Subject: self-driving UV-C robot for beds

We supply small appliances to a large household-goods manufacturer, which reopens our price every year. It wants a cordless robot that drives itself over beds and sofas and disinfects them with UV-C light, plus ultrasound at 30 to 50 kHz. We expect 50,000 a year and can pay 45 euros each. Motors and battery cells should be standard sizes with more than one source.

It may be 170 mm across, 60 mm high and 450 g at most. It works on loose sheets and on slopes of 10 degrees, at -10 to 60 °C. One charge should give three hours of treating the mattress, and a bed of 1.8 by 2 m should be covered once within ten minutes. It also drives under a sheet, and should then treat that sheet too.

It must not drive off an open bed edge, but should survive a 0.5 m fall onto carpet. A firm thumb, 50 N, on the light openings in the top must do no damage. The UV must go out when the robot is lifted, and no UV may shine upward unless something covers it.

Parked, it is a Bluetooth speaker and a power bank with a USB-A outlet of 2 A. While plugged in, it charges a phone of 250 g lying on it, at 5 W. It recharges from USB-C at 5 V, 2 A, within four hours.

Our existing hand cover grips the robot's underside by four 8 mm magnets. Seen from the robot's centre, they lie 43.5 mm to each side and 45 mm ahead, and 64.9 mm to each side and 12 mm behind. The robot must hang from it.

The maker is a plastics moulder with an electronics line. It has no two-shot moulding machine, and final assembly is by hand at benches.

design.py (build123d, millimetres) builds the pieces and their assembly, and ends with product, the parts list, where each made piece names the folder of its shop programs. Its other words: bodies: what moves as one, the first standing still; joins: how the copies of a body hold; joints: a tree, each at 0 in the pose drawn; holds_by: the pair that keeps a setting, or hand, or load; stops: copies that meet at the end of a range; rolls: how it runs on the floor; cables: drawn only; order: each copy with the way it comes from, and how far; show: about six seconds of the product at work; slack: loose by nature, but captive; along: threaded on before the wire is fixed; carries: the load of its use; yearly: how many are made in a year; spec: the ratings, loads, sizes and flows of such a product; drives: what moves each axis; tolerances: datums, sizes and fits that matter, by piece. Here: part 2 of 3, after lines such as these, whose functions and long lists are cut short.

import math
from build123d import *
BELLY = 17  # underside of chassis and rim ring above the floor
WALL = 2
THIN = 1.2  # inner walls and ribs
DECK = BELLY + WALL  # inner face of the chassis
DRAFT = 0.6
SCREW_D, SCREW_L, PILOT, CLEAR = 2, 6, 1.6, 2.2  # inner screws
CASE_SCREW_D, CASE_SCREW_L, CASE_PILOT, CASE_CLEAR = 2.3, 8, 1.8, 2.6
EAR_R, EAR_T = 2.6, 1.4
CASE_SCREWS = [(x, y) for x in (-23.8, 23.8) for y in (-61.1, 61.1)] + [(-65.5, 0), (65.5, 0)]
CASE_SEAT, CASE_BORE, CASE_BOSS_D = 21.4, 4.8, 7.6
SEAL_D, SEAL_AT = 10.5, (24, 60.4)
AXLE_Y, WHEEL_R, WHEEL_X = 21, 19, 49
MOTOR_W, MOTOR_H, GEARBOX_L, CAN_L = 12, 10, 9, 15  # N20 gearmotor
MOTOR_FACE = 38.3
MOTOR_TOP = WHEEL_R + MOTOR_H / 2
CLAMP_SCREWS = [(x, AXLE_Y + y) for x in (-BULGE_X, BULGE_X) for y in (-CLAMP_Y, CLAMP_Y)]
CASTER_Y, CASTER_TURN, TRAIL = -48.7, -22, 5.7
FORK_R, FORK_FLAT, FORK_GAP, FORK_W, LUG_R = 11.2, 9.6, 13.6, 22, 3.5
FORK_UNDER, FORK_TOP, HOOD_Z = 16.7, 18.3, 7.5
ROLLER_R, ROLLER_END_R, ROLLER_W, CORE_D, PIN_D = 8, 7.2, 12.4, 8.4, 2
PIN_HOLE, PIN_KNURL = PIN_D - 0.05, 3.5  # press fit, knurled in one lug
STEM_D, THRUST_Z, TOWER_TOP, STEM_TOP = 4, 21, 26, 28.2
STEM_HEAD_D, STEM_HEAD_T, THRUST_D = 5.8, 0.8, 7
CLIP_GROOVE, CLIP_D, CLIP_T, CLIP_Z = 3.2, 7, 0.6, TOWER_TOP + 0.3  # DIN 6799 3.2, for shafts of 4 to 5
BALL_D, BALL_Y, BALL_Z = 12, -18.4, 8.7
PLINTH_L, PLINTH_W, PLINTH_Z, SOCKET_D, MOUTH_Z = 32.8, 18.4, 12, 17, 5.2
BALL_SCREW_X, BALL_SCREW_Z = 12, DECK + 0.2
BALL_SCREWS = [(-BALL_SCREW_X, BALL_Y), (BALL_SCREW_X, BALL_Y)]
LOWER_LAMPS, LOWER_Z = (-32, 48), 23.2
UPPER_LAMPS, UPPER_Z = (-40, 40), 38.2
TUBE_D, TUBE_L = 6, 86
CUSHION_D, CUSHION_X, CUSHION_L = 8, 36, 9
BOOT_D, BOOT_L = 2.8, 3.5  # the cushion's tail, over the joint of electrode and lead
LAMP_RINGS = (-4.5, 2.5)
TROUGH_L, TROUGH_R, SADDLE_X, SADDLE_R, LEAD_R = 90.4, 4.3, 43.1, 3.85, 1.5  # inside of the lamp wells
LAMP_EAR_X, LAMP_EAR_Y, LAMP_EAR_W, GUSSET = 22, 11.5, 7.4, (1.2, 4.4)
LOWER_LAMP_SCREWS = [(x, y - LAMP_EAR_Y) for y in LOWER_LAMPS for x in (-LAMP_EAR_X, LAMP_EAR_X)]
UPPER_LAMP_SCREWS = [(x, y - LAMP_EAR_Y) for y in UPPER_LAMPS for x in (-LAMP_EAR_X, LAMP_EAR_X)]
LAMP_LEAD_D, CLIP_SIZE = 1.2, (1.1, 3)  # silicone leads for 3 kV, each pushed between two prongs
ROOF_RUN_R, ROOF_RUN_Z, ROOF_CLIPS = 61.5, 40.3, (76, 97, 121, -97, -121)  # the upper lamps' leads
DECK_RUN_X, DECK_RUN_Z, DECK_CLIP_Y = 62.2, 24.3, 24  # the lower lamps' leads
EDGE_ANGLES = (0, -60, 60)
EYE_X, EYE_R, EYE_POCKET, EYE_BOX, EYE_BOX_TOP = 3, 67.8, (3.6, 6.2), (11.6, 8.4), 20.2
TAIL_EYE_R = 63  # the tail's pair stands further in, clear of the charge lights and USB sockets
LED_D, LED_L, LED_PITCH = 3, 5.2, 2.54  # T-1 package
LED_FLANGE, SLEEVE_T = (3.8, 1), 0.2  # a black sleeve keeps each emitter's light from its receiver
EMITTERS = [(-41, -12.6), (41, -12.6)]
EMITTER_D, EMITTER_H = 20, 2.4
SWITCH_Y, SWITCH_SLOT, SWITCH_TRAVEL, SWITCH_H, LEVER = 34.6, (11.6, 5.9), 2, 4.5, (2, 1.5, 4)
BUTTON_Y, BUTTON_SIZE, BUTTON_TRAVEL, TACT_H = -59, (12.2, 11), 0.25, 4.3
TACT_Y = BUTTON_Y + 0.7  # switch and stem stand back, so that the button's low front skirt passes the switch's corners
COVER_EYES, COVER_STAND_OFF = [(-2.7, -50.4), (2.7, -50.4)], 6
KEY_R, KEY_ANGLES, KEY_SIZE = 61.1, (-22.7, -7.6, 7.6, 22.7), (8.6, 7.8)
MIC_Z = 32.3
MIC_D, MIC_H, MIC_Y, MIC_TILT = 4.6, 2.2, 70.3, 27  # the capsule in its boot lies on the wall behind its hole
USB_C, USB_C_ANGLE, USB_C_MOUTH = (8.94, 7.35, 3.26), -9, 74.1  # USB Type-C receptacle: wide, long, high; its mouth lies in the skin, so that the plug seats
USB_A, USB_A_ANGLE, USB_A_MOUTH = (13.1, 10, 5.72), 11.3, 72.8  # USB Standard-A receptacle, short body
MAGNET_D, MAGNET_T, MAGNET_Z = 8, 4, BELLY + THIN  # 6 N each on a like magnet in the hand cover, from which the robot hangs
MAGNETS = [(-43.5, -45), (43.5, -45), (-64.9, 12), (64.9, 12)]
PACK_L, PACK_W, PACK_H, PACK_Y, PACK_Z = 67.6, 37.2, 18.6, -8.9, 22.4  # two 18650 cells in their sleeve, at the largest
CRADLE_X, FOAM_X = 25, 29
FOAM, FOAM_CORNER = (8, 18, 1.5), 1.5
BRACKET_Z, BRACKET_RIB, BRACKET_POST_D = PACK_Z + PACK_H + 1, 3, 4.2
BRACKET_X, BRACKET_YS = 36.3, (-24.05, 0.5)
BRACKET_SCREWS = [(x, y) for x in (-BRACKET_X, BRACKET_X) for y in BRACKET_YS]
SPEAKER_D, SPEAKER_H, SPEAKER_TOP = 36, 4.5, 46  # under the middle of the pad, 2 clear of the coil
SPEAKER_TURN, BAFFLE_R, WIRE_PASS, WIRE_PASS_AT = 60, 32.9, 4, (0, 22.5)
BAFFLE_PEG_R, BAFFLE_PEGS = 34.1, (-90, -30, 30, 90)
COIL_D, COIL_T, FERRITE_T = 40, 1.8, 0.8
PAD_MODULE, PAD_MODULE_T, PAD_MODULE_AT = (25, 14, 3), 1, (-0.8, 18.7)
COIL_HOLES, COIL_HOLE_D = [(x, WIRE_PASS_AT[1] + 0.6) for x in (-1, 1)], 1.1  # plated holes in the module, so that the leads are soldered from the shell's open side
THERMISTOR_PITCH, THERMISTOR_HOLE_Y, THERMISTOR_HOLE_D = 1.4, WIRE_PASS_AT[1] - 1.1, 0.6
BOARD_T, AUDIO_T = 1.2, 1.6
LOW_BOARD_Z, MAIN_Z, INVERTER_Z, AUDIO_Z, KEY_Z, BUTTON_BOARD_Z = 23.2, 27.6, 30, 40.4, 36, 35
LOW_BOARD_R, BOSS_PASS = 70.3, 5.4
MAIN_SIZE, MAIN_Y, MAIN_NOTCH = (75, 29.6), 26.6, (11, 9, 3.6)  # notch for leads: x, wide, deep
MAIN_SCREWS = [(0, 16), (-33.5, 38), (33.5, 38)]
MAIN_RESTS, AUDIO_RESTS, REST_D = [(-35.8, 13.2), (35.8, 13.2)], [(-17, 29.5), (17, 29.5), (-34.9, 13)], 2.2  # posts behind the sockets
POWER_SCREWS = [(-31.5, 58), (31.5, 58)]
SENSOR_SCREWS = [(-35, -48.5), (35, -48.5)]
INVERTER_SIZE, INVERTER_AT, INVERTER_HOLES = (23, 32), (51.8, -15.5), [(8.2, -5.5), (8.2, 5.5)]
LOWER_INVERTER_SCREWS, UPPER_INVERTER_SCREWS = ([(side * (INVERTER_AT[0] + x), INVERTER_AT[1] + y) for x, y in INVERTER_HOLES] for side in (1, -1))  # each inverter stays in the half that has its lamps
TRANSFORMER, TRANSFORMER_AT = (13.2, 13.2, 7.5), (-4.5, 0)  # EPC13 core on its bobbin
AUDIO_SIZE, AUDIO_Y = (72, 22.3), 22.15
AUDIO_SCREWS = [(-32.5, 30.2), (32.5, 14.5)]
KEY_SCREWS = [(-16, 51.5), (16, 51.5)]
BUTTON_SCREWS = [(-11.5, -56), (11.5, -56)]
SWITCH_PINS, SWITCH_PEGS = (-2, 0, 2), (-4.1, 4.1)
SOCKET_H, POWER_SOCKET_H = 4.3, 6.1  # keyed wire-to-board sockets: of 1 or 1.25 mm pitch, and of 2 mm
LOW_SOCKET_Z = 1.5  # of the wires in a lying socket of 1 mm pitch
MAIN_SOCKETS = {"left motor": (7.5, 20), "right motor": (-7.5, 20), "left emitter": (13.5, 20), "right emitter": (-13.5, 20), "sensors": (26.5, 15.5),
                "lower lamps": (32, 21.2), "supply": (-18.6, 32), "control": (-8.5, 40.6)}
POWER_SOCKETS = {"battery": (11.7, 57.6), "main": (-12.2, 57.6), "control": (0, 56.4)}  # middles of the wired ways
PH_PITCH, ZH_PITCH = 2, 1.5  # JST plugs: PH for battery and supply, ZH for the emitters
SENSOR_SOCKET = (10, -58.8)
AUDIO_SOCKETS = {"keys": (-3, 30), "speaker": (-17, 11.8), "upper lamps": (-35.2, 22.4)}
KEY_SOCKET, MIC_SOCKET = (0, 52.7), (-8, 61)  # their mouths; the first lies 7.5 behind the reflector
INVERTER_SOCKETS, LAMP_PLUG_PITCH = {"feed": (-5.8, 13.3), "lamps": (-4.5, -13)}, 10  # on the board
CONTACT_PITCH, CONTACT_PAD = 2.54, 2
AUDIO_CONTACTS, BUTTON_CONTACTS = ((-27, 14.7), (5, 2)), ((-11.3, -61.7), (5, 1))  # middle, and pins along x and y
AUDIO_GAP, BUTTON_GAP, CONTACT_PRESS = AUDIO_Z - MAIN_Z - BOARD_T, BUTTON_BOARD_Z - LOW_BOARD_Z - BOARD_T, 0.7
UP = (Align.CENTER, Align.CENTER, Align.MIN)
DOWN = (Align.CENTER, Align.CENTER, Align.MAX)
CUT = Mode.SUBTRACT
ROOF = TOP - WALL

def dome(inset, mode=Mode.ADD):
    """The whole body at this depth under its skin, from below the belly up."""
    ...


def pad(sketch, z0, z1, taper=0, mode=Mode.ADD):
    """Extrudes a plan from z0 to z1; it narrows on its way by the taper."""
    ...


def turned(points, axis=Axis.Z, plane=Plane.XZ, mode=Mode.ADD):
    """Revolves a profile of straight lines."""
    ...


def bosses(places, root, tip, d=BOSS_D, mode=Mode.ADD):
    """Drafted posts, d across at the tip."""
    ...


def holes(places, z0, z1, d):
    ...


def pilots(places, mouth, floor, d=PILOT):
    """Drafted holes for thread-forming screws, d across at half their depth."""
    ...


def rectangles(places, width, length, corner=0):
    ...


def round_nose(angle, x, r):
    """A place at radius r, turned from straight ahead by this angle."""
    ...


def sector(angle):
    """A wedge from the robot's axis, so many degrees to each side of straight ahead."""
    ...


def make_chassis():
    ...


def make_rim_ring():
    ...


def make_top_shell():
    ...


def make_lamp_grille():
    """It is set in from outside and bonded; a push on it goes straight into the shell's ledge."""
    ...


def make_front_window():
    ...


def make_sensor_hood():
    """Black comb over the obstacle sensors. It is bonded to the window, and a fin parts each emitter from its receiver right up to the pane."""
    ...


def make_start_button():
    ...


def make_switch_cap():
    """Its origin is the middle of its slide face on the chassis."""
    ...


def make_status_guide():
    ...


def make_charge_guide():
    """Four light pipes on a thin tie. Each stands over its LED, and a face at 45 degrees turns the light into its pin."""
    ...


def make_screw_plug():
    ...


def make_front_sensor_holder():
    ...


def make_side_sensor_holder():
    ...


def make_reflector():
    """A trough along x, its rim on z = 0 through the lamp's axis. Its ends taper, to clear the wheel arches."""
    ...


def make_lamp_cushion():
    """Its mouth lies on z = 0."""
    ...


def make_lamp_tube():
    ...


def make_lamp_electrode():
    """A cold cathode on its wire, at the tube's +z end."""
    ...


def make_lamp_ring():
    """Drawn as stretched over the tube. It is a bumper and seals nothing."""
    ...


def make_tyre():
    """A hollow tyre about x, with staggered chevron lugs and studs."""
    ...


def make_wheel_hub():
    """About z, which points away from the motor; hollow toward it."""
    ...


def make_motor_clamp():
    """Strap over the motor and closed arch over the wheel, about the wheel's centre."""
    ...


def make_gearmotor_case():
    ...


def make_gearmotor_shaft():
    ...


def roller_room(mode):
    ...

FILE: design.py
def make_caster_fork():
    """About its swivel axis; the roller trails toward +x."""
    with BuildPart() as fork:
        with BuildSketch(mode=Mode.PRIVATE) as plan:
            Circle(FORK_R - 0.15)
            with Locations((-FORK_FLAT, 0)):
                Rectangle(10, 30, align=(Align.MAX, Align.CENTER), mode=CUT)
            fillet(plan.vertices().group_by(Axis.X)[0], 8)
        pad(plan.sketch, HOOD_Z, FORK_UNDER)  # hood
        draft(fork.faces().filter_by(lambda f: abs(f.normal_at().Z) < 0.5), Plane.XY.offset(FORK_UNDER), -3)
        fillet(fork.edges().group_by(Axis.Z)[0], 6.5)
        with BuildPart() as lugs:
            with Locations((TRAIL, 0, ROLLER_R)):
                with Locations(Rot(90, 0, 0), Rot(-90, 0, 0)):
                    Cone(LUG_R + 1.2, LUG_R, FORK_W / 2, align=UP)
            fillet([e for e in lugs.edges().filter_by(GeomType.CIRCLE) if e.radius < LUG_R + 0.2], 0.6)
        fillet(fork.edges(Select.NEW), 2.5)
        roller_room(CUT)
        with Locations((0, 0, FORK_UNDER)):
            Cylinder(FORK_R, FORK_TOP - FORK_UNDER, align=UP)
        bosses([(0, 0)], FORK_TOP, THRUST_Z, THRUST_D)
        pad(rectangles([(-6.2, 0)], 3, 9, 1.2), FORK_TOP, HOOD_Z + 4, 4, CUT)  # cored from above
        holes([(0, 0)], FORK_UNDER, THRUST_Z, STEM_D - 0.05)
        with Locations((TRAIL, 0, ROLLER_R)):
            Cylinder(PIN_HOLE / 2, FORK_W + 2, rotation=(90, 0, 0), mode=CUT)
    return fork.part


def make_roller_core():
    half = FORK_GAP / 2 - 0.2
    with BuildPart() as core:
        side = [(PIN_D / 2 + 0.1, half - 0.3), (PIN_D / 2 + 0.4, half), (CORE_D / 2 - 0.4, half), (CORE_D / 2 - 0.1, half - 0.3)]
        turned([*side, (CORE_D / 2, 0), *[(r, -z) for r, z in side[::-1]]])
    return core.part


def make_roller_tread():
    half, bore = ROLLER_W / 2, CORE_D / 2 - 0.15
    with BuildPart() as tread:
        with BuildSketch(Plane.XZ) as section:
            with BuildLine():
                Polyline((ROLLER_END_R, half), (bore, half), (bore, -half), (ROLLER_END_R, -half))
                ThreePointArc((ROLLER_END_R, -half), (ROLLER_R, 0), (ROLLER_END_R, half))
            make_face()
            fillet([v for v in section.vertices() if v.X > bore + 1], 0.9)
        revolve(axis=Axis.Z)
    return tread.part


def stem_outline():
    """Profile of the caster's stem before its groove is rolled, from under its head."""
    long, shank = STEM_TOP - FORK_UNDER, STEM_D / 2
    return [(0, -STEM_HEAD_T), (STEM_HEAD_D / 2 - 0.3, -STEM_HEAD_T), (STEM_HEAD_D / 2, 0.3 - STEM_HEAD_T), (STEM_HEAD_D / 2, 0), (shank, 0),
            (shank, long - 0.4), (shank - 0.4, long), (0, long)]


def make_caster_stem():
    groove = CLIP_Z - FORK_UNDER
    with BuildPart() as stem:
        turned(stem_outline())
        turned([(CLIP_GROOVE / 2, groove), (STEM_D, groove), (STEM_D, groove + CLIP_T + 0.05), (CLIP_GROOVE / 2, groove + CLIP_T + 0.05)], mode=CUT)
    return stem.part


def make_caster_pin():
    with BuildPart() as pin:
        Cylinder(PIN_D / 2, FORK_W, align=UP)
        chamfer(pin.edges().filter_by(GeomType.CIRCLE), 0.2)
    return pin.part


def make_e_clip():
    with BuildPart() as clip:
        with BuildSketch():
            Circle(CLIP_D / 2)
            Circle(CLIP_GROOVE / 2, mode=CUT)
            Polygon((0, -1.35), (1.2, -1.35), (3.5, -1.9), (3.5, 1.9), (1.2, 1.35), (0, 1.35), align=None, mode=CUT)
        extrude(amount=CLIP_T)
    return clip.part


def plinth_plan(inset):
    with BuildSketch() as plan:
        Circle(PLINTH_L / 2 - inset)
        Rectangle(PLINTH_L, PLINTH_W - 2 * inset, mode=Mode.INTERSECT)
        fillet([v for v in plan.vertices() if abs(v.Y) > 1], 5 - inset)
    return plan.sketch


def make_ball_housing():
    """About the ball's upright axis."""
    screws, seat = [(-BALL_SCREW_X, 0), (BALL_SCREW_X, 0)], BALL_D / 2 + 0.2
    mouth = math.sqrt(seat ** 2 - (BALL_Z - MOUTH_Z - 0.3) ** 2)
    with BuildPart() as housing:
        pad(plinth_plan(0), BELLY, PLINTH_Z, 1)
        fillet(housing.edges().group_by(Axis.Z)[0], 0.6)
        pad(plinth_plan(1.3), BELLY, PLINTH_Z + 1.3, 1, CUT)
        with BuildSketch(Plane.XZ):  # socket
            with BuildLine():
                Polyline((mouth + 1.1, MOUTH_Z), (0, MOUTH_Z), (0, PLINTH_Z + 1), (SOCKET_D / 2, PLINTH_Z + 1), (SOCKET_D / 2, PLINTH_Z))
                RadiusArc((SOCKET_D / 2, PLINTH_Z), (mouth + 1.1, MOUTH_Z), 11)
            make_face()
        revolve(axis=Axis.Z)
        with BuildSketch(Plane.XZ):
            with BuildLine():
                Polyline((seat, BALL_Z), (seat + 0.15, BELLY), (0, BELLY), (0, MOUTH_Z - 1), (mouth, MOUTH_Z - 1), (mouth, MOUTH_Z + 0.3))
                RadiusArc((seat, BALL_Z), (mouth, MOUTH_Z + 0.3), seat)
            make_face()
        revolve(axis=Axis.Z, mode=CUT)
        bosses(screws, PLINTH_Z + 1, BALL_SCREW_Z - THIN)
        pilots(screws, BALL_SCREW_Z - THIN, BALL_SCREW_Z - SCREW_L - 0.5)
    return housing.part


def make_support_ball():
    with BuildPart() as ball:
        Sphere(BALL_D / 2)
    return ball.part


# ================================================================ Battery, speaker and coil
def make_battery_bracket():
    """Holds the battery down, and passes round the speaker. Its underside lies on z = 0."""
    front, rear = BRACKET_YS[0] - EAR_R, BRACKET_YS[1] + EAR_R
    middle, long = (front + rear) / 2, 2 * (BRACKET_X + EAR_R)
    with BuildPart() as bracket:
        with BuildSketch() as plan:
            with Locations((0, middle)):
                RectangleRounded(long, rear - front, EAR_R - 0.5)
            Circle(SPEAKER_D / 2 + 2, mode=CUT)
            fillet([v for v in plan.vertices() if abs(v.X) < SPEAKER_D], 2)
        extrude(amount=THIN)
        pad(rectangles([(0, front + 0.7)], 2 * BRACKET_X - BRACKET_POST_D - 1, THIN), 0, -BRACKET_RIB, DRAFT)  # ribs, beside the battery
        pad(rectangles([(side * (BRACKET_X - 1), middle) for side in (-1, 1)], THIN, rear - front - 4 * EAR_R), 0, -BRACKET_RIB, DRAFT)
        holes(BRACKET_SCREWS, 0, THIN, CLEAR)
    return bracket.part


def make_speaker_baffle():
    """A dish, bonded to the roof all round outside the sound holes. The cone's front plays into it, round the coil and out of every hole; its back into the housing."""
    seat, rim, floor = SPEAKER_D / 2, BAFFLE_R - THIN, SPEAKER_TOP - THIN
    with BuildPart() as baffle:
        turned([(seat - 1.6, floor), (seat + 0.1, floor), (seat + 0.15, SPEAKER_TOP), (rim - 0.5, SPEAKER_TOP), (rim, SPEAKER_TOP + 0.5), (rim + 0.05, ROOF), (BAFFLE_R, ROOF),
                (BAFFLE_R + 0.05, floor + 1), (BAFFLE_R - 1, floor), (seat + 1.4, floor), (seat + 1.3, floor - THIN), (seat - 1.6, floor - THIN)])
        pad(rectangles([round_nose(BAFFLE_PEGS[-1], side * (REST_D / 2 + 0.8), BAFFLE_R + 0.4) for side in (-1, 1)], THIN, 2.4), floor + 1, ROOF)  # a fork on one peg clocks it
        dome(WALL, Mode.INTERSECT)
        holes([WIRE_PASS_AT], floor, SPEAKER_TOP, WIRE_PASS - 0.6)  # for the coil's leads; the glue seals it
    return baffle.part


def make_foam_pad():
    with BuildPart() as foam:
        pad(rectangles([(0, 0)], *FOAM[:2], FOAM_CORNER), 0, FOAM[2])
    return foam.part


def make_battery():
    with BuildPart() as pack:
        with BuildSketch(Plane.YZ) as section:
            SlotOverall(PACK_W, PACK_H)
        extrude(amount=PACK_L / 2, both=True)
        fillet([e for e in pack.edges() if abs(e.center().X) > PACK_L / 2 - 0.01], 1)
    return pack.part


def make_speaker_basket():
    a, b = SPEAKER_D / 2 - 3.2, 14.5
    with BuildPart() as basket:
        turned([(0, -2.5), (b, -2.5), (a, -0.7), (SPEAKER_D / 2, -0.7), (SPEAKER_D / 2, -1.2), (a + 0.5, -1.2), (b + 0.4, -3), (0, -3)])
        with PolarLocations(11.2, 6):
            Cylinder(1.5, 20, mode=CUT)
        with Locations((0, 0, -SPEAKER_H)):
            Cylinder(8, SPEAKER_H - 2.5, align=UP)  # magnet
        with Locations((0, 11.5, -2.9)):
            Box(6, 5, 0.7, align=DOWN)  # terminals
    return basket.part


def make_speaker_cone():
    a = SPEAKER_D / 2 - 2.4
    with BuildPart() as cone:
        turned([(0, -1), (3, -1.3), (5.8, -1.9), (a - 3.3, -0.7), (a - 2, -0.4), (a - 0.8, -0.7), (SPEAKER_D / 2, -0.7), (SPEAKER_D / 2, 0), (a, 0), (a, -0.4),
                (a - 0.8, -0.4), (a - 2, -0.1), (a - 3.3, -0.4), (5.8, -1.6), (3, -1), (0, -0.7)])
    return cone.part


def make_coil_ferrite():
    with BuildPart() as ferrite:
        Cylinder(COIL_D / 2, FERRITE_T, align=UP)
        holes([(0, 0)], 0, FERRITE_T, 5)
    return ferrite.part


def make_coil_winding():
    with BuildPart() as winding:
        turned([(9, FERRITE_T), (COIL_D / 2 - 0.5, FERRITE_T), (COIL_D / 2 - 0.5, COIL_T), (9, COIL_T)])
    return winding.part


def make_thermistor():
    with BuildPart() as film:
        Box(3.6, 5, 0.5, align=UP)
    return film.part


def make_pad_module():
    """Its underside lies on z = 0."""
    (wide, long, high), (x0, y0) = PAD_MODULE, PAD_MODULE_AT
    with BuildPart() as module:
        Box(wide, long, PAD_MODULE_T, align=UP)
        holes([(x0 - x, y - y0) for x, y in COIL_HOLES], 0, PAD_MODULE_T, COIL_HOLE_D)
        holes([(x0 + side * THERMISTOR_PITCH / 2, THERMISTOR_HOLE_Y - y0) for side in (-1, 1)], 0, PAD_MODULE_T, THERMISTOR_HOLE_D)
        with Locations((-6, 0, 0)):
            Box(5, 5, 1.9, align=UP)  # chip
        with Locations((5.5, 0, 0)):
            with GridLocations(2.4, 0, 4, 1):
                Box(1.6, 3.2, high, align=UP)  # the coil's capacitors
    return module.part


def make_ultrasonic_emitter():
    r = EMITTER_D / 2
    with BuildPart() as emitter:
        turned([(0, 1.2), (r - 0.4, 1.2), (r - 0.4, 0), (r, 0), (r, EMITTER_H - 0.4), (7, EMITTER_H - 0.4), (7, EMITTER_H), (0, EMITTER_H)])
    return emitter.part


def make_magnet():
    with BuildPart() as magnet:
        Cylinder(MAGNET_D / 2, MAGNET_T, align=UP)
        chamfer(magnet.edges().filter_by(GeomType.CIRCLE), 0.2)
    return magnet.part


# ================================================================ Boards
def edge_eye_places():
    """Receiver and emitter by turns; the last two are the tail's, on the power board."""
    return [round_nose(a, x, EYE_R) for a in EDGE_ANGLES for x in (-EYE_X, EYE_X)] + [round_nose(180, x, TAIL_EYE_R) for x in (-EYE_X, EYE_X)]


def lead_holes(places):
    with Locations(*places):
        with GridLocations(LED_PITCH, 0, 2, 1):
            Circle(0.45, mode=CUT)


def screw_holes(places, d=CLEAR):
    with Locations(*places):
        Circle(d / 2, mode=CUT)


def contact_places(middle, counts):
    """Spring pins and their pads, row by row from -x and -y on."""
    return [(middle[0] + (i - (counts[0] - 1) / 2) * CONTACT_PITCH, middle[1] + (j - (counts[1] - 1) / 2) * CONTACT_PITCH) for j in range(counts[1]) for i in range(counts[0])]


def make_main_board():
    with BuildPart() as board:
        with BuildSketch():
            with Locations((0, MAIN_Y)):
                RectangleRounded(*MAIN_SIZE, 2)
            with Locations(*[(x, MAIN_Y - MAIN_SIZE[1] / 2) for x in (-MAIN_NOTCH[0], MAIN_NOTCH[0])]):
                RectangleRounded(MAIN_NOTCH[1], 2 * MAIN_NOTCH[2], 1.5, mode=CUT)
            screw_holes(MAIN_SCREWS)
            screw_holes([(x, SWITCH_Y) for x in SWITCH_PINS], 0.9)
            screw_holes([(x, SWITCH_Y) for x in SWITCH_PEGS], 1.3)
        extrude(amount=BOARD_T)
    return board.part


def make_power_board():
    with BuildPart() as board:
        with BuildSketch() as plan:
            Circle(LOW_BOARD_R + 0.7)
            with Locations((0, LOWER_LAMPS[1] + TROUGH_R + THIN + 0.7)):
                Rectangle(74, 30, align=(Align.CENTER, Align.MIN), mode=Mode.INTERSECT)
            fillet([v for v in plan.vertices() if abs(v.X) > 30], 1.5)
            screw_holes(POWER_SCREWS)
            screw_holes([(x, y) for x, y in CASE_SCREWS if y > 0], BOSS_PASS)
            lead_holes(edge_eye_places()[-2:])
        extrude(amount=BOARD_T)
    return board.part


def make_sensor_board():
    with BuildPart() as board:
        with BuildSketch() as plan:
            for angle, inner in ((66, 63), (42, 55)):
                with BuildSketch():
                    Circle(LOW_BOARD_R)
                    Circle(inner, mode=CUT)
                    add(sector(angle), mode=Mode.INTERSECT)
            fillet([v for v in plan.vertices() if abs(v.X) > 30 and not (abs(v.X) < 50 and math.hypot(v.X, v.Y) > 70)], 1)
            screw_holes(SENSOR_SCREWS)
            screw_holes([(x, y) for x, y in CASE_SCREWS if y < 0], BOSS_PASS)
            lead_holes(edge_eye_places()[:-2])
        extrude(amount=BOARD_T)
    return board.part


def make_inverter_board():
    with BuildPart() as board:
        with BuildSketch() as plan:
            Rectangle(*INVERTER_SIZE)
            chamfer(plan.vertices().group_by(Axis.X)[-1], 4)
            screw_holes(INVERTER_HOLES)
        extrude(amount=BOARD_T)
    return board.part


def make_audio_board():
    """It hangs with its parts downward, turned over about y."""
    with BuildPart() as board:
        with BuildSketch() as plan:
            with Locations((0, AUDIO_Y)):
                Rectangle(*AUDIO_SIZE)
            with Locations(*[(x, y - EAR_R - 0.6) for x, y in UPPER_LAMP_SCREWS if y > 0]):
                Rectangle(LAMP_EAR_W + 0.8, 20, align=(Align.CENTER, Align.MIN), mode=CUT)
            fillet(plan.vertices(), 1)
            screw_holes([(-x, y) for x, y in AUDIO_SCREWS])
            screw_holes([WIRE_PASS_AT], WIRE_PASS)
            screw_holes([(-x, y) for x, y in contact_places(*AUDIO_CONTACTS)], 0.9)
        extrude(amount=AUDIO_T)
    return board.part


def make_key_board():
    with BuildPart() as board:
        with BuildSketch() as plan:
            Circle(66)
            with Locations((0, 47)):
                Rectangle(55, 30, align=(Align.CENTER, Align.MIN), mode=Mode.INTERSECT)
            with Locations(*[(math.copysign(abs(x) + 3, x), y + 3) for x, y in CASE_SCREWS if y > 0]):
                RectangleRounded(BOSS_PASS + 6, BOSS_PASS + 6, BOSS_PASS / 2, mode=CUT)
            screw_holes(KEY_SCREWS)
        extrude(amount=BOARD_T)
    return board.part


def make_button_board():
    with BuildPart() as board:
        with BuildSketch():
            with Locations((0, -55.5)):
                RectangleRounded(35.6, 17, 1)
            screw_holes(BUTTON_SCREWS)
            lead_holes(COVER_EYES)
            screw_holes(contact_places(*BUTTON_CONTACTS), 0.9)
        extrude(amount=BOARD_T)
    return board.part


# ================================================================ Parts soldered to the boards
def infrared_element(stand_off):
    """A 3 mm emitter or receiver; the board's face lies on z = 0."""
    with BuildPart() as element:
        with Locations((0, 0, stand_off)):
            Cylinder(LED_D / 2, LED_L, align=UP)
        fillet(element.edges().group_by(Axis.Z)[-1], LED_D / 2 - 0.05)
        Cylinder(LED_FLANGE[0] / 2, stand_off + LED_FLANGE[1], align=UP)  # flange, on its black spacer if it stands off
        with Locations((-LED_PITCH / 2, 0, 0), (LED_PITCH / 2, 0, 0)):
            Box(0.5, 0.5, BOARD_T + 0.8, align=DOWN)
    return element.part


def make_edge_eye():
    return infrared_element(0)


def make_cover_eye():
    return infrared_element(COVER_STAND_OFF)


def make_eye_sleeve():
    """Drawn as shrunk over a 3 mm element, from its flange to its tip."""
    wide, body, step = LED_FLANGE[0] / 2, LED_D / 2, LED_FLANGE[1]
    with BuildPart() as sleeve:
        turned([(wide, 0), (wide + SLEEVE_T, 0), (wide + SLEEVE_T, step + SLEEVE_T), (body + SLEEVE_T, step + 2 * SLEEVE_T), (body + SLEEVE_T, LED_L - 0.4), (body, LED_L),
                (body - SLEEVE_T, LED_L), (body, LED_L - 0.4), (body, step), (wide, step)])
    return sleeve.part


def spring_contacts(counts, gap, board):
    """A block of spring pins under a board whose face lies on z = 0; drawn as pressed in."""
    with BuildPart() as block:
        Box(counts[0] * CONTACT_PITCH, counts[1] * CONTACT_PITCH, gap / 2, align=DOWN)
        with Locations(*contact_places((0, 0), counts)):
            Cylinder(0.9, gap - 1.5, align=DOWN)  # barrels
            Cylinder(0.5, gap, align=DOWN)  # plungers
            Cylinder(0.35, board + 0.8, align=UP)  # tails
        fillet(block.edges().group_by(Axis.Z)[0], 0.3)
    return block.part


def make_audio_contacts():
    return spring_contacts(AUDIO_CONTACTS[1], AUDIO_GAP, AUDIO_T)


def make_button_contacts():
    return spring_contacts(BUTTON_CONTACTS[1], BUTTON_GAP, BOARD_T)


def make_slide_switch_body():
    with BuildPart() as body:
        Box(8.6, 4.4, SWITCH_H, align=UP)
        with Locations((0, 0, SWITCH_H)):
            Box(LEVER[0] + SWITCH_TRAVEL, LEVER[1] + 0.2, 2, mode=CUT)
        with Locations(*[(x, 0, 0) for x in SWITCH_PINS]):
            Box(0.6, 0.4, BOARD_T + 0.8, align=DOWN)
        with Locations(*[(x, 0, 0) for x in SWITCH_PEGS]):
            Box(0.3, 1.1, BOARD_T + 0.8, align=DOWN)
    return body.part


def make_slide_switch_lever():
    with BuildPart() as lever:
        with Locations((-SWITCH_TRAVEL / 2, 0, SWITCH_H - 0.95)):
            Box(LEVER[0], LEVER[1], LEVER[2] + 0.95, align=UP)
    return lever.part


def make_tact_switch_body():
    with BuildPart() as body:
        Box(6, 6, 3.5, align=UP)
        with GridLocations(7.4, 4.5, 2, 2):
            Box(1.6, 0.7, 0.3, align=UP)
        holes([(0, 0)], 2.2 - BUTTON_TRAVEL, 3.5, 3.6)
    return body.part


def make_tact_switch_plunger():
    with BuildPart() as plunger:
        with Locations((0, 0, 2.2)):
            Cylinder(1.75, TACT_H - 2.2, align=UP)
        chamfer(plunger.edges().group_by(Axis.Z)[-1], 0.15)
    return plunger.part


def make_usb_c_socket():
    """Its mouth, 8.34 x 2.56, lies on y = 0."""
    wide, long, high = USB_C
    with BuildPart() as socket:
        for size, start, end, mode in (((wide, high), 0, long, Mode.ADD), ((8.34, 2.56), 0, 6.2, CUT), ((6.69, 0.7), 1.6, 6.3, Mode.ADD)):
            with BuildSketch(Plane.XZ.offset(start)):
                with Locations((0, high / 2)):
                    RectangleRounded(*size, 0.4 * size[1])
            extrude(amount=end - start, mode=mode)
    return socket.part


def make_usb_a_socket():
    """Its mouth, 12.5 x 5.12, lies on y = 0."""
    wide, long, high = USB_A
    back = (Align.CENTER, Align.MAX, Align.CENTER)
    with BuildPart() as socket:
        with Locations((0, 0, high / 2)):
            Box(wide, long, high, align=back)
            Box(12.5, 8.9, 5.12, align=back, mode=CUT)
        with Locations((0, -0.4, high - 1.65)):
            Box(11.1, 9, 1.84, align=back)  # tongue
    return socket.part


def make_transformer():
    wide, long, high = TRANSFORMER
    with BuildPart() as transformer:
        Box(wide - 1, long, 2.2, align=UP)  # bobbin
        with Locations((0, 0, 2)):
            Box(wide, long, 4.6, align=UP)  # core
        with Locations((0, 0, 0.5)):
            Box(wide - 3, long - 7, high - 0.5, align=UP)  # winding
    return transformer.part


def make_touch_pad():
    """Conductive foam, from the key board up to the shell; drawn as squeezed by a third, straight ahead of the robot's axis."""
    with BuildPart() as foam:
        with Locations((0, -KEY_R, KEY_Z + BOARD_T)):
            Cylinder(2, 8, align=UP)
        dome(WALL, Mode.INTERSECT)
    return foam.part


def make_microphone():
    """The boot's adhesive rim follows the wall, and shuts the speaker's back out."""
    with BuildPart() as capsule:
        with Locations(MIC_AT):
            Cylinder(MIC_D / 2, MIC_H + 1, align=UP)
            with Locations((0, 0, MIC_H - 0.6)):
                Cylinder(1.3, 2, align=UP, mode=CUT)
        dome(WALL, Mode.INTERSECT)
    return capsule.part


def make_tamper_seal():
    with BuildPart() as seal:
        Cylinder(SEAL_D / 2, 0.1, align=DOWN)
    return seal.part


def tapping_screw(d, length):
    with BuildPart() as screw:
        turned([(0, -length), (0.1 * d, -length), (d / 2, 0.8 * d - length), (d / 2, 0), (0.95 * d, 0), (0.95 * d, 0.48 * d), (0.65 * d, 0.83 * d), (0, 0.83 * d)])
        with Locations((0, 0, 0.83 * d)):
            Box(d, 0.22 * d, 0.9 * d, mode=CUT)
            Box(0.22 * d, d, 0.9 * d, mode=CUT)
    return screw.part


def make_inner_screw():
    return tapping_screw(SCREW_D, SCREW_L)


def make_case_screw():
    return tapping_screw(CASE_SCREW_D, CASE_SCREW_L)


# ================================================================ Places
OVER = Rot(0, 180, 0)
ALONG_X = Location(Plane((0, 0, 0), x_dir=(0, 1, 0), z_dir=(1, 0, 0)))
SIDES = [Pos(0, AXLE_Y, WHEEL_R) * Rot(0, 0, turn) for turn in (0, 180)]  # left, right
CASTER = Pos(0, CASTER_Y, 0) * Rot(0, 0, CASTER_TURN)
ROLLER = CASTER * Pos(TRAIL, 0, ROLLER_R) * Rot(90, 0, 0)
LAMPS = [Pos(0, y, LOWER_Z) for y in LOWER_LAMPS] + [Pos(0, y, UPPER_Z) for y in UPPER_LAMPS]
REFLECTORS = [lamp * Rot(0, 0, 180) for lamp in LAMPS[:2]] + [lamp * Rot(180, 0, 0) for lamp in LAMPS[2:]]
LAMP_ENDS = [lamp * Rot(0, turn, 0) for lamp in LAMPS for turn in (90, -90)]
INVERTERS = [Pos(side * INVERTER_AT[0], INVERTER_AT[1], INVERTER_Z) * Rot(0, 0, turn) for side, turn in ((1, 0), (-1, 180))]
LOW_BOARD_TOP = LOW_BOARD_Z + BOARD_T
USB_C_AT = Rot(0, 0, USB_C_ANGLE) * Pos(0, USB_C_MOUTH, LOW_BOARD_TOP)
USB_A_AT = Rot(0, 0, USB_A_ANGLE) * Pos(0, USB_A_MOUTH, LOW_BOARD_TOP)
SWITCH = Pos(0, SWITCH_Y, MAIN_Z) * Rot(180, 0, 0)

SPEAKER_AT = Pos(0, 0, SPEAKER_TOP) * Rot(0, 0, SPEAKER_TURN)
THERMISTOR_AT = (0, -5.2, ROOF - COIL_T + FERRITE_T)  # inside the winding
MIC_AT = Pos(0, MIC_Y, MIC_Z) * Rot(MIC_TILT - 90, 0, 0) * Pos(0, 0, -MIC_H)  # its back
TACT = Pos(0, TACT_Y, BUTTON_BOARD_Z + BOARD_T)


def at(places, z, turn=Location()):
    return [Pos(x, y, z) * turn for x, y in places]


if __name__ == "__main__":
    grille, side_holder, plug, reflector, tube, electrode = make_lamp_grille(), make_side_sensor_holder(), make_screw_plug(), make_reflector(), make_lamp_tube(), make_lamp_electrode()
    cushion, lamp_ring, tyre, hub, clamp, motor, shaft = make_lamp_cushion(), make_lamp_ring(), make_tyre(), make_wheel_hub(), make_motor_clamp(), make_gearmotor_case(), make_gearmotor_shaft()
    foam, emitter, magnet, inverter, transformer, touch_pad = make_foam_pad(), make_ultrasonic_emitter(), make_magnet(), make_inverter_board(), make_transformer(), make_touch_pad()
    edge_eye, cover_eye, sleeve, screw, case_screw = make_edge_eye(), make_cover_eye(), make_eye_sleeve(), make_inner_screw(), make_case_screw()
    assembly = Compound(children=[
        Location() * make_chassis(),  # Chassis-1
        Location() * make_rim_ring(),  # Rim ring-1
        Location() * make_top_shell(),  # Top shell-1
        *[Rot(0, 0, turn) * grille for turn in (180, 0)],  # Lamp grille
        Location() * make_front_window(),  # Front window-1
        Location() * make_sensor_hood(),  # Sensor hood-1
        Location() * make_start_button(),  # Start button-1
        Pos(-SWITCH_TRAVEL / 2, SWITCH_Y, DECK) * make_switch_cap(),  # Switch cap-1
        Location() * make_status_guide(),  # Status light guide-1
        Location() * make_charge_guide(),  # Charge light guide-1
        Location() * make_front_sensor_holder(),  # Front sensor holder-1
        *[Rot(0, 0, a) * side_holder for a in EDGE_ANGLES[1:]],  # Side sensor holder
        *[place * plug for place in at(CASE_SCREWS, BELLY)],  # Screw plug
        Pos(*SEAL_AT, BELLY) * make_tamper_seal(),  # Tamper seal-1
        *[place * reflector for place in REFLECTORS],  # Reflector
        *[lamp * ALONG_X * tube for lamp in LAMPS],  # UV-C tube
        *[end * electrode for end in LAMP_ENDS],  # Lamp electrode
        *[end * Pos(0, 0, CUSHION_X) * cushion for end in LAMP_ENDS],  # Lamp cushion
        *[lamp * Pos(x, 0, 0) * ALONG_X * lamp_ring for lamp in LAMPS for x in LAMP_RINGS],  # Lamp ring
        *[side * Pos(MOTOR_FACE, 0, 0) * ALONG_X * motor for side in SIDES],  # Gearmotor
        *[side * Pos(MOTOR_FACE, 0, 0) * ALONG_X * shaft for side in SIDES],  # Gearmotor shaft
        *[side * Pos(WHEEL_X, 0, 0) * ALONG_X * hub for side in SIDES],  # Wheel hub
        *[Pos(x, AXLE_Y, WHEEL_R) * tyre for x in (WHEEL_X, -WHEEL_X)],  # Tyre
        *[side * Pos(WHEEL_X, 0, 0) * clamp for side in SIDES],  # Motor clamp
        CASTER * make_caster_fork(),  # Caster fork-1
        CASTER * Pos(0, 0, FORK_UNDER) * make_caster_stem(),  # Caster stem-1
        CASTER * Pos(0, 0, CLIP_Z) * make_e_clip(),  # E-clip-1
        ROLLER * Pos(0, 0, -FORK_W / 2) * make_caster_pin(),  # Caster pin-1
        ROLLER * make_roller_core(),  # Roller core-1
        ROLLER * make_roller_tread(),  # Roller tread-1
        Pos(0, BALL_Y, 0) * make_ball_housing(),  # Ball housing-1
        Pos(0, BALL_Y, BALL_Z) * make_support_ball(),  # Support ball-1
        Pos(0, PACK_Y, PACK_Z + PACK_H / 2) * make_battery(),  # Battery-1
        *[Pos(x, PACK_Y, BRACKET_Z - FOAM[2]) * foam for x in (-FOAM_X, FOAM_X)],  # Foam pad
        Pos(0, 0, BRACKET_Z) * make_battery_bracket(),  # Battery bracket-1
        Location() * make_speaker_baffle(),  # Speaker baffle-1
        SPEAKER_AT * make_speaker_basket(),  # Speaker basket-1
        SPEAKER_AT * make_speaker_cone(),  # Speaker cone-1
        Pos(0, 0, ROOF - COIL_T) * make_coil_ferrite(),  # Charging coil ferrite-1
        Pos(0, 0, ROOF - COIL_T) * make_coil_winding(),  # Charging coil winding-1
        Pos(THERMISTOR_AT) * make_thermistor(),  # Coil thermistor-1
        *[place * emitter for place in at(EMITTERS, DECK)],  # Ultrasonic emitter
        *[place * magnet for place in at(MAGNETS, MAGNET_Z)],  # Magnet
        Pos(0, 0, MAIN_Z) * make_main_board(),  # Main board-1
        SWITCH * make_slide_switch_body(),  # Slide switch-1
        SWITCH * make_slide_switch_lever(),  # Slide switch lever-1
        Pos(0, 0, LOW_BOARD_Z) * make_power_board(),  # Power board-1
        USB_C_AT * make_usb_c_socket(),  # USB-C socket-1
        USB_A_AT * make_usb_a_socket(),  # USB-A socket-1
        Pos(0, 0, LOW_BOARD_Z) * make_sensor_board(),  # Sensor board-1
        *[Pos(0, 0, LOW_BOARD_Z) * place * OVER * edge_eye for place in edge_eye_places()[1::2]],  # Edge emitter
        *[Pos(0, 0, LOW_BOARD_Z) * place * OVER * edge_eye for place in edge_eye_places()[::2]],  # Edge receiver
        *[Pos(0, 0, LOW_BOARD_Z) * place * OVER * sleeve for place in edge_eye_places()],  # Eye sleeve
        *[place * inverter for place in INVERTERS],  # Inverter board
        *[place * Pos(*TRANSFORMER_AT, BOARD_T) * transformer for place in INVERTERS],  # Lamp transformer
        Pos(0, 0, AUDIO_Z + AUDIO_T) * OVER * make_audio_board(),  # Audio board-1
        Pos(*PAD_MODULE_AT, AUDIO_Z) * OVER * make_pad_module(),  # Charging module-1
        Pos(*AUDIO_CONTACTS[0], AUDIO_Z) * make_audio_contacts(),  # Audio contacts-1
        Pos(0, 0, KEY_Z) * make_key_board(),  # Key board-1
        *[Rot(0, 0, 180 + a) * touch_pad for a in KEY_ANGLES],  # Touch pad
        Location() * make_microphone(),  # Microphone-1
        Pos(0, 0, BUTTON_BOARD_Z) * make_button_board(),  # Button board-1
        TACT * make_tact_switch_body(),  # Start switch-1
        TACT * make_tact_switch_plunger(),  # Start switch plunger-1
        Pos(*COVER_EYES[0], BUTTON_BOARD_Z + BOARD_T) * cover_eye,  # Covering emitter-1
        Pos(*COVER_EYES[1], BUTTON_BOARD_Z + BOARD_T) * cover_eye,  # Covering receiver-1
        *[place * sleeve for place in at(COVER_EYES, BUTTON_BOARD_Z + BOARD_T + COVER_STAND_OFF)],  # Eye sleeve
        Pos(*BUTTON_CONTACTS[0], BUTTON_BOARD_Z) * make_button_contacts(),  # Button contacts-1
        *[place * screw for place in at(BALL_SCREWS, BALL_SCREW_Z)],  # Inner screw
        *[place * screw for place in at(CLAMP_SCREWS, MOTOR_TOP + EAR_T)],  # Inner screw
        *[place * screw for place in at(LOWER_LAMP_SCREWS, LOWER_Z + EAR_T)],  # Inner screw
        *[place * screw for place in at(POWER_SCREWS + SENSOR_SCREWS, LOW_BOARD_TOP)],  # Inner screw
        *[place * screw for place in at(MAIN_SCREWS, MAIN_Z + BOARD_T)],  # Inner screw
        *[place * screw for place in at(LOWER_INVERTER_SCREWS, INVERTER_Z + BOARD_T) + at(UPPER_INVERTER_SCREWS, INVERTER_Z, OVER)],  # Inner screw
        *[place * screw for place in at(UPPER_LAMP_SCREWS, UPPER_Z - EAR_T, OVER)],  # Inner screw
        *[place * screw for place in at(AUDIO_SCREWS, AUDIO_Z, OVER) + at(KEY_SCREWS, KEY_Z, OVER) + at(BUTTON_SCREWS, BUTTON_BOARD_Z, OVER)],  # Inner screw
        *[place * screw for place in at(BRACKET_SCREWS, BRACKET_Z + THIN)],  # Inner screw
        *[place * case_screw for place in at(CASE_SCREWS, CASE_SEAT, OVER)],  # Case screw
    ])


# ================================================================ Cables
def copies(name, first, last=None):
    return [f"{name}-{k}" for k in (range(first, last + 1) if last else range(1, first + 1))]


def cable(d, colour, start, start_way, way, end, end_way, side=1):
    """A lead through these places, laid on the left (side 1) or mirrored to the right. Where a clip or boot guides it, three more numbers give its heading."""
    places = [(*start, *start_way), *way, (*end, *end_way)]
    points = [Vector(side * x, y, z) for x, y, z, *_ in places]
    headings = [Vector(side * place[3], *place[4:]) if place[3:] else (points[k] - points[k - 1]).normalized() + (points[k + 1] - points[k]).normalized() for k, place in enumerate(places)]
    return {"d": d, "finish": colour, "through": [["body", [round(v, 2) for v in p], [round(v, 3) for v in h.normalized()]] for p, h in zip(points, headings)]}


def ribbon(d, colours, start, start_way, way, end, end_way, pitches=(1.25, 1.25), start_row=(1, 0, 0), across=(1, 0, 0), side=1):
    """Cores side by side, from -x on; they spread to the pitch of the plug at each end. A list of rows across twists them on the way."""
    def moved(point, row, by):
        return tuple(Vector(point) + Vector(row) * by)

    ranks, rows = [k - (len(colours) - 1) / 2 for k in range(len(colours))], across if isinstance(across, list) else [across] * len(way)
    return [cable(d, f"{colour} plastic", moved(start, start_row, k * pitches[0]), start_way, [moved(p, row, k * (d + 0.05)) for p, row in zip(way, rows)],
                  moved(end, (1, 0, 0), k * pitches[1]), end_way, side) for k, colour in zip(ranks, colours)]


RISE, FALL, REAR, AHEAD, OUT, IN = (0, 0, 1), (0, 0, -1), (0, 1, 0), (0, -1, 0), (1, 0, 0), (-1, 0, 0)
MAIN_PLUG = {name: (x, y, MAIN_Z + BOARD_T + SOCKET_H) for name, (x, y) in MAIN_SOCKETS.items()}
FEED_PLUGS = [tuple((place * Pos(*INVERTER_SOCKETS["feed"], BOARD_T + SOCKET_H)).position) for place in INVERTERS]
LAMP_PLUGS = [[tuple((place * Pos(*INVERTER_SOCKETS["lamps"], BOARD_T + SOCKET_H) * Pos(k * LAMP_PLUG_PITCH / 2, 0, 0)).position) for k in (1, -1)] for place in INVERTERS]
LEAD_X, TERMINAL_X = TUBE_L / 2 + 2, MOTOR_FACE - GEARBOX_L - CAN_L - 3
LOWER_ENDS, UPPER_ENDS = [(LEAD_X, y, LOWER_Z) for y in LOWER_LAMPS], [(LEAD_X, y, UPPER_Z) for y in UPPER_LAMPS]
PAST_WHEEL_LOW = [(61.3, 3, 25.5), (DECK_RUN_X, 14, DECK_RUN_Z), (DECK_RUN_X, DECK_CLIP_Y - 2, DECK_RUN_Z, *REAR), (DECK_RUN_X, DECK_CLIP_Y + 2, DECK_RUN_Z, *REAR), (60.6, 34, 25), (57, 41.5, 25), (52.6, 46.6, 23.8)]
HV, POWER = (LAMP_LEAD_D, "pink rubber"), ["red", "black"]
FEED = ["red", "red", "black", "black", "yellow", "white"]


def flipped(point):
    return (-point[0], *point[1:])


def boot(end, way=IN):
    """Where a lamp's lead passes the tip of its cushion."""
    return (end[0] + BOOT_L, *end[1:], *way)


def under_roof(*angles):
    """The upper lamps' leads run through the shell's clips, and on to the rear lamp."""
    clips = [(*(round_nose(a, 0, ROOF_RUN_R) * Pos(0, 0, ROOF_RUN_Z)).position, math.cos(math.radians(a)), math.sin(math.radians(a)), 0) for a in angles]
    return clips + [(50.7, 37.6, 38.9), boot(UPPER_ENDS[1])]


def drive_cables(side):
    plug = MAIN_PLUG["left motor"]
    leads = [cable(0.8, "red plastic", (TERMINAL_X, AXLE_Y - 4, WHEEL_R), IN, [(8, 15.7, 21.5), (7.6, 13.8, 28), (7.3, 14.2, 33), (7, 17, 36)], (plug[0] - 0.6, *plug[1:]), FALL, side),
             cable(0.8, "black plastic", (TERMINAL_X, AXLE_Y + 4, WHEEL_R), IN, [(7.5, 22, 19.6), (7.5, 16.5, 23), (8.7, 13.8, 28), (8.5, 14.2, 33), (8.2, 17, 36)], (plug[0] + 0.6, *plug[1:]), FALL, side)]
    way = [(31.5, -8.4, 21.8), (26, -7.5, 20.1), (19, -4, 19.7), (12.5, 4, 20), (11.3, 11, 22.5), (11.3, 13.7, 28), (11.6, 14.2, 33), (12.6, 17, 36)]
    return leads + ribbon(0.8, POWER, (35.6, -9.3, DECK + EMITTER_H + 0.3), IN, way, MAIN_PLUG["left emitter"], FALL, (1, ZH_PITCH), (0.7, 0.7, 0), (0.9, 0.7, 0), side)


# Supply rails, and what hangs on them
#   VBUS  5 V, held to 2 A: USB-C socket -> BQ25895 on the power board. It feeds +5V first and charges with the rest, only between 0 and 45 C by the pack's thermistor
#   VBAT  3.7 V 6 Ah, 8 A pack -> three contacts of 2 A a pole -> 7 A fuse. At most 5.7 A: lamps 2.1 and booster 3.6, from an empty pack (3.3 V)
#         The controller reads the pack's thermistor through the BQ25895, and stops lamps and drives at the cells' limit
#   +5V   3.1 A, the BQ25895's booster, which has no light-load cut-off -> supply lead -> main board's load switch, which the slide switch works: the stop that cuts drives and lamps
#         Driving, at most 2 A: motors 2 x 0.56, speaker 0.5, Bluetooth 0.15, +3V3 and ultrasound 0.2
#   +3V3  0.2 A, AP2112 on the main board -> STM32G030 controller, gyro, Hall sensor, and by the sensor ribbon and the control lead the infrared pairs
#   Gearmotors, 0.16 A rated and 0.56 A stalled each: a DRV8837 each on the main board, over a shunt; the controller reads both currents and stops after 1 s of stall
#         motor leads; no brakes or encoders
#   Ultrasonic emitters: one MOSFET each on the main board, emitter leads
#   Lamps, in series in pairs, 3.7 W from 1.2 A of VBAT a pair: fuse, Royer stage and transformer on each inverter board; feed leads from the main board (lower) and the audio board (upper)
#         Off unless the controller holds them on; it reads each feed's current, and drops a pair that is broken or shorted
#         A gate on the main board passes its signal only while the blinking light at all four edge receivers, and for the upper pair at the covering receiver too, keeps their timers running
#   Edge and obstacle sensors: sensor board -> ribbon -> controller; the tail's edge pair: power board -> control lead -> controller; start switch and covering sensor: button board -> spring pins -> sensor board -> ribbon
#   Audio board, by spring pins from the main board: +5V, VBAT, and a serial line by which the controller hears the keys, works the status lights and speaks its warnings
#   Speaker: MAX98357A on the audio board, speaker leads; touch keys, status lights and microphone leads: key board -> key lead -> ESP32 on the audio board
#   Charging coil and its thermistor: their own wires -> plated holes of the Qi module on the audio board; no 9 V mode of 10 W
CABLES = [
    *drive_cables(1), *drive_cables(-1),
    *ribbon(1.1, ["black"] * 3 + ["white"] + ["red"] * 3, (0.6, PACK_Y + PACK_W / 2 - 0.3, 34), REAR, [(0.6, 16, 34), (2, 24, 32.6), (6, 33, 30.8), (9, 41, 30.4), (10.6, 47, 30.8), (11.8, 54, 33.4)],
            (*POWER_SOCKETS["battery"], LOW_BOARD_TOP + POWER_SOCKET_H), FALL, (1.3, PH_PITCH)),
    *ribbon(1.1, ["red"] * 2 + ["black"] * 3 + ["yellow"] * 2, (*POWER_SOCKETS["main"], LOW_BOARD_TOP + POWER_SOCKET_H), RISE, [(-12.4, 54, 33.4), (-15, 47, 30.8), (-17.6, 40, 30.6)],
            (*MAIN_SOCKETS["supply"], MAIN_Z + BOARD_T + 2.4), AHEAD, (PH_PITCH, PH_PITCH)),
    *ribbon(0.6, ["red"] + ["white"] * 4, (*POWER_SOCKETS["control"], LOW_BOARD_TOP + SOCKET_H), RISE, [(-1.6, 53.4, 31), (-7, 47.5, 30.2)],
            (*MAIN_SOCKETS["control"], MAIN_Z + BOARD_T + LOW_SOCKET_Z), AHEAD, (1, 1)),
    *ribbon(0.6, ["white"] * 5 + POWER[::-1], (*KEY_SOCKET, KEY_Z - LOW_SOCKET_Z), AHEAD, [(-0.4, 47.5, 33.4), (-1.6, 41, 31.2), (-2.4, 35.5, 31.2), (-3, 31.2, 33.2)],
            (*AUDIO_SOCKETS["keys"], AUDIO_Z - SOCKET_H), RISE, (1, 1.25)),
    *[cable(0.5, f"{colour} plastic", tuple((MIC_AT * Pos(0.8 * k, 0, 0)).position), (0, -0.9, -0.45), [(0.6 * k, 65.5, 30.4), (0.4 * k - 1, 62.4 - 0.4 * k, 32), (-4.6, 61 - 0.5 * k, 34.2)],
            (MIC_SOCKET[0], MIC_SOCKET[1] - 0.5 * k, KEY_Z - LOW_SOCKET_Z), IN) for k, colour in zip((1, -1), POWER)],
    *ribbon(0.6, POWER + ["white"] * 10, (*SENSOR_SOCKET, LOW_BOARD_TOP + SOCKET_H), RISE,
            [(10.6, -55.3, 31.7), (13, -47, 30.5), (15, -40, 30), (17, -32.5, 29.6), (18.3, -27, 26.8), (19, -24, 22.8), (19, -18, 21.4), (19, -8, 21.4), (19, 0, 21.4), (19, 8, 23), (19.5, 11.1, 28.2),
             (21.9, 11.5, 33.5), (25.7, 13.3, 36.2)], MAIN_PLUG["sensors"], FALL),
    *ribbon(0.8, FEED[::-1], MAIN_PLUG["lower lamps"], RISE, [(33, 17.6, 37.2), (37.6, 11, 37.6), (42.6, 5, 38.6), (45.4, 0.8, 38.8)], FEED_PLUGS[0], FALL),
    *ribbon(0.8, FEED, (*AUDIO_SOCKETS["upper lamps"], AUDIO_Z - LOW_SOCKET_Z), IN, [(-39, 22, 40.4), (-43, 18, 42.4), (-44.6, 10, 43), (-45, -4, 43.4), (-45, -16, 42.4), (-45.8, -25.4, 39.6)], FEED_PLUGS[1], FALL,
            (1, 1.25), AHEAD, [(0.3, -0.95, 0), (0.8, -0.6, 0), *[OUT] * 4]),
    *ribbon(0.8, POWER, tuple((SPEAKER_AT * Pos(0, 12.5, -3.9)).position), (-0.9, 0, -0.4), [(-14.6, 6.6, 40.8), (-16.6, 8.6, 39.3)], (*AUDIO_SOCKETS["speaker"], AUDIO_Z - LOW_SOCKET_Z), REAR,
            (1.5, 1), (0.5, 0.87, 0), [(0.6, 0.8, 0), (0.95, 0.3, 0)]),
    *[cable(0.9, "copper", (x, COIL_D / 2 - 0.6, ROOF - 0.5), REAR, [(x, WIRE_PASS_AT[1] - 0.2, ROOF - 2), (x, y, SPEAKER_TOP - THIN, *FALL)], (x, y, AUDIO_Z - PAD_MODULE_T), FALL) for x, y in COIL_HOLES],
    *ribbon(0.4, ["black"] * 2, (0, THERMISTOR_AT[1] + 2.5, THERMISTOR_AT[2] + 0.25), REAR, [(0, -0.6, ROOF - COIL_T + 0.8), (0, 1, ROOF - COIL_T - 0.2), *[(0, y, ROOF - COIL_T - 0.7) for y in (3, 6, 16, 19.5)], (0, WIRE_PASS_AT[1] - 0.9, SPEAKER_TOP)],
            (0, THERMISTOR_HOLE_Y, AUDIO_Z - PAD_MODULE_T), FALL, (1, THERMISTOR_PITCH)),
    cable(*HV, LAMP_PLUGS[0][0], RISE, [(53.2, -31.2, 38.2), (55, -34.4, 35), (55, -34.2, 28.5), (52.4, -32.4, 24.6), boot(LOWER_ENDS[0])], LOWER_ENDS[0], IN),
    cable(*HV, LAMP_PLUGS[0][1], RISE, [(44.4, -25.8, 39.6), (51, -22, 40), (59, -15.5, 36.5), (64.4, -9, 32), (63.4, -3.6, 27.6), *PAST_WHEEL_LOW, boot(LOWER_ENDS[1])], LOWER_ENDS[1], IN),
    cable(*HV, LOWER_ENDS[0], OUT, [boot(LOWER_ENDS[0], OUT), (52.4, -28.6, 23.6), (54, -20, 23.6), (56, -8, 24.2), *PAST_WHEEL_LOW, boot(LOWER_ENDS[1])], LOWER_ENDS[1], IN, -1),
    cable(*HV, flipped(LAMP_PLUGS[1][1]), RISE, [(44.6, -4.6, 39.4), (51, -8.6, 39.8), (55, -17, 39.6), (54.4, -28, 39.4), (51.6, -37.4, 38.6), boot(UPPER_ENDS[0])], UPPER_ENDS[0], IN, -1),
    cable(*HV, flipped(LAMP_PLUGS[1][0]), RISE, [(54.4, -1.8, 39.2), (59.6, 0.8, 40.2), *under_roof(95, 99, 119, 123)], UPPER_ENDS[1], IN, -1),
    cable(*HV, UPPER_ENDS[0], OUT, [boot(UPPER_ENDS[0], OUT), (51.6, -37.4, 38.9), *under_roof(60, 76, 97, 119, 123)], UPPER_ENDS[1], IN),
]


# ================================================================ Product
def made(name, material, finish, **more):
    return {name: {"folder": name.lower().replace(" ", "_"), "material": material, "finish": finish, **more}}


def bought(name, what, material, finish, grams, **more):
    return {name: {"bought": what, "material": material, "finish": finish, "grams": grams, **more}}


def put(names, way, travel=40):
    return {"put": [names] if isinstance(names, str) else names, "from": list(way), "travel": travel}


def screws(first, last, way):
    return put(copies("Inner screw", first, last), way, 30)


def lamp_steps(k):
    return {"group": f"lamp {k}", "steps": [
        {"put": [f"UV-C tube-{k}", *copies("Lamp electrode", 2 * k - 1, 2 * k)]},
        put(f"Lamp ring-{2 * k - 1}", IN, 50), put(f"Lamp ring-{2 * k}", OUT, 50),
        put(f"Lamp cushion-{2 * k - 1}", OUT, 15), put(f"Lamp cushion-{2 * k}", IN, 15)]}


def drive_steps(k, outward):
    return [{"group": f"wheel {k}", "steps": [{"put": [f"Wheel hub-{k}"]}, put(f"Tyre-{k}", (outward, 0, 0), 20)]},
            {"group": f"drive {k}", "steps": [{"put": [f"Gearmotor-{k}", f"Gearmotor shaft-{k}"]}, put(f"@wheel {k}", (outward, 0, 0), 20)]},  # pressed until the shaft meets the bore's floor, against a blade behind the gearbox's middle plate
            {"put": [f"@drive {k}"], "path": [[1.4 * outward, 0, 0], [0, 0, 45]]}]


WHITE, BLACK = "#e9ebea plastic", "#111214 plastic"
N20 = "micro metal gear motor N20, 6 V, 100 rpm"
UV_LAMP = "cold-cathode UV-C lamp 6 x 86, ozone-free quartz, 254 nm, 2 W, with leads"
SLIDE = "SS-12D07 slide switch, one changeover, 12 V 0.1 A, 2 N detent"
TACTILE = "TS-1143 surface-mount push switch with snap dome, 12 V 50 mA, 1.6 N"
SPEAKER = "small loudspeaker 36 x 4.5, 4 ohm, 2 W"
COIL = "Qi transmitter coil 40 mm on ferrite, 6.3 uH, 10 W"
IR_LED, IR_EYE = "infrared LED 3 mm, 940 nm, 20 mA", "infrared phototransistor 3 mm, daylight filter"
SPRING_PINS = "spring pin connector, {} x {} pins at 2.54, gold, 2 A and 0.6 N a pin, {:.1f} free, stroke 1.4"
SLEEVED = [f"Edge {part}-{k}" for k in (1, 2, 3, 4) for part in ("receiver", "emitter")] + ["Covering emitter-1", "Covering receiver-1"]
ROLLER_AXIS = [-math.sin(math.radians(CASTER_TURN)), math.cos(math.radians(CASTER_TURN)), 0]
RUN, SWING = 240, 20
SPIN = round(math.degrees((RUN - SWING) / ROLLER_R))

product = {
    "name": "UV-C bed disinfection robot",
    "yearly": 50000,
    "pieces": {
        **made("Chassis", "PC-ABS", WHITE), **made("Rim ring", "PC-ABS", WHITE), **made("Top shell", "PC-ABS", WHITE), **made("Lamp grille", "ASA", WHITE),
        **made("Front window", "PC", "#1c0709 plastic"), **made("Start button", "ABS", WHITE), **made("Switch cap", "ABS", WHITE),
        **made("Status light guide", "PC", "clear"), **made("Charge light guide", "PC", "clear"),
        **made("Front sensor holder", "ABS", "#060607 plastic"), **made("Side sensor holder", "ABS", "#060607 plastic"),
        **made("Screw plug", "silicone", "#e0e2de rubber"), **made("Lamp cushion", "silicone", "#b9bcb8 rubber"),
        **made("Sensor hood", "ABS", "#060607 plastic"), **made("Speaker baffle", "ABS", BLACK),
        **made("Reflector", "PC", "#b1b18d paint"),
        **made("Wheel hub", "acetal (POM)", "#efeee6 plastic"), **made("Tyre", "rubber NR", "black rubber"), **made("Motor clamp", "ABS", BLACK),
        **made("Caster fork", "acetal (POM)", WHITE), **made("Caster stem", "cold-heading steel C10C", "zinc steel"), **made("Caster pin", "cold-heading steel C10C", "zinc steel"),
        **made("Roller core", "acetal (POM)", WHITE), **made("Roller tread", "TPE", "#1d1f22 rubber"), **made("Ball housing", "ABS", WHITE),
        **made("Battery bracket", "ABS", "#55585c plastic"), **made("Foam pad", "foam", "dark grey"),
        **{name: {"folder": name.lower().replace(" ", "_"), "material": "FR4", "finish": "green"} for name in
           ("Main board", "Power board", "Sensor board", "Inverter board", "Audio board", "Key board", "Button board")},
        **bought("Gearmotor", N20, "steel", "zinc steel", 8.5), **bought("Gearmotor shaft", N20, "steel", "steel", 1.5),
        **bought("UV-C tube", UV_LAMP, "glass", "clear", 3), **bought("Lamp electrode", UV_LAMP, "nickel", "steel", 0.11),
        **bought("Lamp ring", "silicone O-ring 5.5 x 1", "silicone", "#d5d8d2 rubber", 0.02),
        **bought("Support ball", "acetal ball 12 mm", "acetal (POM)", WHITE, 1.3),
        **bought("Battery", "lithium-ion battery pack, two 18650 cells of 3 Ah in parallel, released for discharge above 60 C, 3.7 V 6 Ah, 8 A, with protection board, thermistor and eight-way JST PH plug", "lithium-ion cells", "blue plastic", 101),
        **bought("Speaker basket", SPEAKER, "zinc steel", "zinc steel", 7), **bought("Speaker cone", SPEAKER, "polyester film", "black", 0.4),
        **bought("Charging coil ferrite", COIL, "ferrite", "dark grey", 5), **bought("Charging coil winding", COIL, "copper", "copper", 6),
        **bought("Coil thermistor", "film thermistor NTC 100k, with leads", "polyimide film", "amber", 0.05),
        **bought("Charging module", "Qi transmitter module 25 x 14, 5 V 1.4 A in, 5 W, with foreign-object detection, thermistor cut-out at 60 C and plated holes for the leads", "glass epoxy", "green", 1.5),
        **bought("Audio contacts", SPRING_PINS.format(*AUDIO_CONTACTS[1], AUDIO_GAP + CONTACT_PRESS), "brass", "brass", 1.8),
        **bought("Button contacts", SPRING_PINS.format(*BUTTON_CONTACTS[1], BUTTON_GAP + CONTACT_PRESS), "brass", "brass", 0.8),
        **bought("Eye sleeve", "black heat-shrink sleeve 4.8 / 2.4, 5 long", "polyolefin", "#060607 plastic", 0.02),
        **bought("Ultrasonic emitter", "piezo ultrasonic emitter 20 mm, 30 to 50 kHz, with leads and JST ZH plug", "brass", "black", 1.5),
        "Magnet": {"bought": f"MAGNET {MAGNET_D}x{MAGNET_T}"},
        **bought("Slide switch", SLIDE, "zinc steel", "zinc steel", 0.37), **bought("Slide switch lever", SLIDE, "pom", "black plastic", 0.04),
        **bought("Start switch", TACTILE, "pa6", "black plastic", 0.25), **bought("Start switch plunger", TACTILE, "pom", "grey plastic", 0.03),
        **bought("USB-C socket", "USB Type-C receptacle, 6 pins, top mount, 3 A", "stainless steel", "steel", 0.6),
        **bought("USB-A socket", "USB Standard-A receptacle, short body, 2 A", "steel", "steel", 1.4),
        **bought("Edge emitter", IR_LED, "epoxy", "#36434e plastic", 0.1), **bought("Edge receiver", IR_EYE, "epoxy", "#141317 plastic", 0.1),
